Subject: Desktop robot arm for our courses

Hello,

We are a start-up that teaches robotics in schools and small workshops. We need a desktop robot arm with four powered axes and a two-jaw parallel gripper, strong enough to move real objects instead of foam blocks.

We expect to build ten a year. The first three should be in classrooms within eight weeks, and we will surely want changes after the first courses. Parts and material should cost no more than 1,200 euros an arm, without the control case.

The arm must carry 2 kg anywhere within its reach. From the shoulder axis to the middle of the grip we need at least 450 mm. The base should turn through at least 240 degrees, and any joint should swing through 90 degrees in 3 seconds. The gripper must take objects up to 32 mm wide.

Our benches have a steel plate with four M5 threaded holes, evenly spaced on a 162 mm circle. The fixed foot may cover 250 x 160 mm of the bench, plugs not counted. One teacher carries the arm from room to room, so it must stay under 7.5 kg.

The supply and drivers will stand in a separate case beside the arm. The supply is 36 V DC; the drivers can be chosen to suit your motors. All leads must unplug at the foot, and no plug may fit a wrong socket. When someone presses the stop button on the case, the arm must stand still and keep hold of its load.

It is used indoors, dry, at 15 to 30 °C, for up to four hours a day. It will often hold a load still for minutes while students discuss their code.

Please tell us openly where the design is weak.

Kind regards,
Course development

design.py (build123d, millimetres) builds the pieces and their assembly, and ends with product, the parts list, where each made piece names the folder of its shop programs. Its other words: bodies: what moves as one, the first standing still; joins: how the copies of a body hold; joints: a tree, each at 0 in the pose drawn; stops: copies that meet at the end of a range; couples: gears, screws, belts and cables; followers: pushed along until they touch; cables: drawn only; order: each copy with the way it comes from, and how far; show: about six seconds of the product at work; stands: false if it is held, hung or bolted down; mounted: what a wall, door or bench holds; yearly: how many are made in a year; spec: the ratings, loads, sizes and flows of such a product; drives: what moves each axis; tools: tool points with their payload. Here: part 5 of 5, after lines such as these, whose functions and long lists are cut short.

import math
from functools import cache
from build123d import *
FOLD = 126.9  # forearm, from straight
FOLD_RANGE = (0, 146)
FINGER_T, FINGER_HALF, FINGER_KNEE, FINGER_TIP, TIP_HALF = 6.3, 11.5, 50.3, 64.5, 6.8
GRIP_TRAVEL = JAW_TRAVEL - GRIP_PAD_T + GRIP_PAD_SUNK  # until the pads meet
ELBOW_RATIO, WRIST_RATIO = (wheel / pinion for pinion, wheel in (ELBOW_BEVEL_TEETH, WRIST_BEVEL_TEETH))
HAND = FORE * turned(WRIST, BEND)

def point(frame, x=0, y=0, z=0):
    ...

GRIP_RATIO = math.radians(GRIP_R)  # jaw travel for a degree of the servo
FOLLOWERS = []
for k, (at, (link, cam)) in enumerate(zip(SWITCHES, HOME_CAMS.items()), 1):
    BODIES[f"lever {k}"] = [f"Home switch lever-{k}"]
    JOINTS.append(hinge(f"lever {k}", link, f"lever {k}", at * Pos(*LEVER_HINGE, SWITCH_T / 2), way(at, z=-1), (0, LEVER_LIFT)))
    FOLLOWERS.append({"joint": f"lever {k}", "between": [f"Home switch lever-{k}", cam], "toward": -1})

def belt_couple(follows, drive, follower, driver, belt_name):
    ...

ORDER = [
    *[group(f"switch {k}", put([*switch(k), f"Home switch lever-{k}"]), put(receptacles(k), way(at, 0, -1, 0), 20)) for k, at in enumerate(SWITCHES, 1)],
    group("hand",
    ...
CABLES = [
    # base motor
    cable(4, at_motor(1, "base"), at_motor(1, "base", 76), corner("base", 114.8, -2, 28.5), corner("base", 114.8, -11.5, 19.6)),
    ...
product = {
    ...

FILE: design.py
    # The base and the shoulder meet their stops just past their ranges. The controller ends the wrist's range and the elbow's
    # straight end, and keeps the hand off the base.
    "stops": [
        {"joint": "elbow", "at": round(FOLD_RANGE[1] - FOLD, 2), "between": ["Forearm-1", "Upper arm-1"]},
        {"joint": "front jaw", "at": 0, "between": ["Front jaw-1", "Gripper frame-1"]},
        {"joint": "rear jaw", "at": 0, "between": ["Rear jaw-1", "Gripper frame-1"]},
        {"joint": "front jaw", "at": GRIP_TRAVEL, "between": ["Grip pad-1", "Grip pad-2"]},
        {"joint": "rear jaw", "at": GRIP_TRAVEL, "between": ["Grip pad-2", "Grip pad-1"]},
    ],
    # Each belt has its adjuster: a jacked idler (base, last shoulder stage, wrist), the motor's slots, the eccentric axle, the jacked gear case.
    "couples": [
        belt_couple("base rotor", "base", "Base pinion", "Base ring", "Base belt"),
        belt_couple("second pulley", "shoulder", "Second pinion", "Shoulder pulley", "Third shoulder belt"),
        belt_couple("first pulley", "second pulley", "First pulley", "Second pulley", "Second shoulder belt"),
        belt_couple("shoulder rotor", "first pulley", "Shoulder pinion", "First pulley", "First shoulder belt"),
        belt_couple("elbow wheel", "elbow", "Elbow pinion shaft", "Elbow pulley", "Elbow belt"),
        {"follows": "elbow rotor", "drive": "elbow wheel", "ratio": -ELBOW_RATIO, "between": ["Elbow bevel pinion-1", "Elbow bevel wheel-1"]},
        belt_couple("wrist wheel", "wrist", "Wrist bevel wheel", "Wrist pulley", "Wrist belt"),
        {"follows": "wrist rotor", "drive": "wrist wheel", "ratio": WRIST_RATIO, "between": ["Wrist bevel pinion-1", "Wrist bevel wheel-1"]},
        {"follows": "front jaw", "drive": "grip", "ratio": GRIP_RATIO, "between": ["Front jaw-1", "Grip pinion-1"]},
        {"follows": "rear jaw", "drive": "grip", "ratio": GRIP_RATIO, "between": ["Rear jaw-1", "Grip pinion-1"]},
    ],
    "followers": FOLLOWERS,
    # steppers: rated is 35 to 55 % of the holding torque through the gearing, peak what the set currents give; servo: a third of its stall, and its programmed limit
    # The rated grip is 58 N a jaw: at a friction of 0.3 it holds 35 N, against the payload's 20. The jaws' ways are greased.
    # The limit, two thirds of the stall, spares the racks: 116 N each, 20 MPa at the teeth's roots.
    "drives": [
        {"joint": "base", "by": ["Large stepper stator-1", "Large stepper shaft-1"], "rated": 6, "peak": 10, "speed": 60},
        {"joint": "shoulder", "by": ["Large stepper stator-2", "Large stepper shaft-2"], "rated": 15, "peak": 20, "speed": 45},
        {"joint": "elbow", "by": ["Large stepper stator-3", "Large stepper shaft-3"], "rated": 7.5, "peak": 11, "speed": 60},
        {"joint": "wrist", "by": ["Small stepper stator-1", "Small stepper shaft-1"], "rated": 1.4, "peak": 2, "speed": 120},
        {"joint": "grip", "by": ["Servo case-1", "Servo output-1"], "rated": 0.8, "peak": 1.6, "speed": 160},
    ],
    "tools": [{"on": "Gripper frame-1", "at": point(HAND, z=FINGER_KNEE), "payload_kg": 2}],
    "cables": CABLES,
    "order": ORDER,
    "show": [
        {"move": {"base": -40, "shoulder": 38, "elbow": -32, "wrist": -22}, "seconds": 1.3},
        {"move": {"grip": 110}, "seconds": 0.6},
        {"move": {"shoulder": -20, "elbow": -70, "wrist": -100}, "seconds": 1.2},
        {"move": {"base": 110, "shoulder": 38, "elbow": -32, "wrist": -22}, "seconds": 1.8},
        {"move": {"grip": 0}, "seconds": 0.5},
        {"move": {"base": 0, "shoulder": 0, "elbow": 0, "wrist": 0}, "seconds": 1.4},
    ],
    "stands": False,
    "mounted": ["Base-1"],
    "spec": {"grams": 6500, "volts": 36},
}
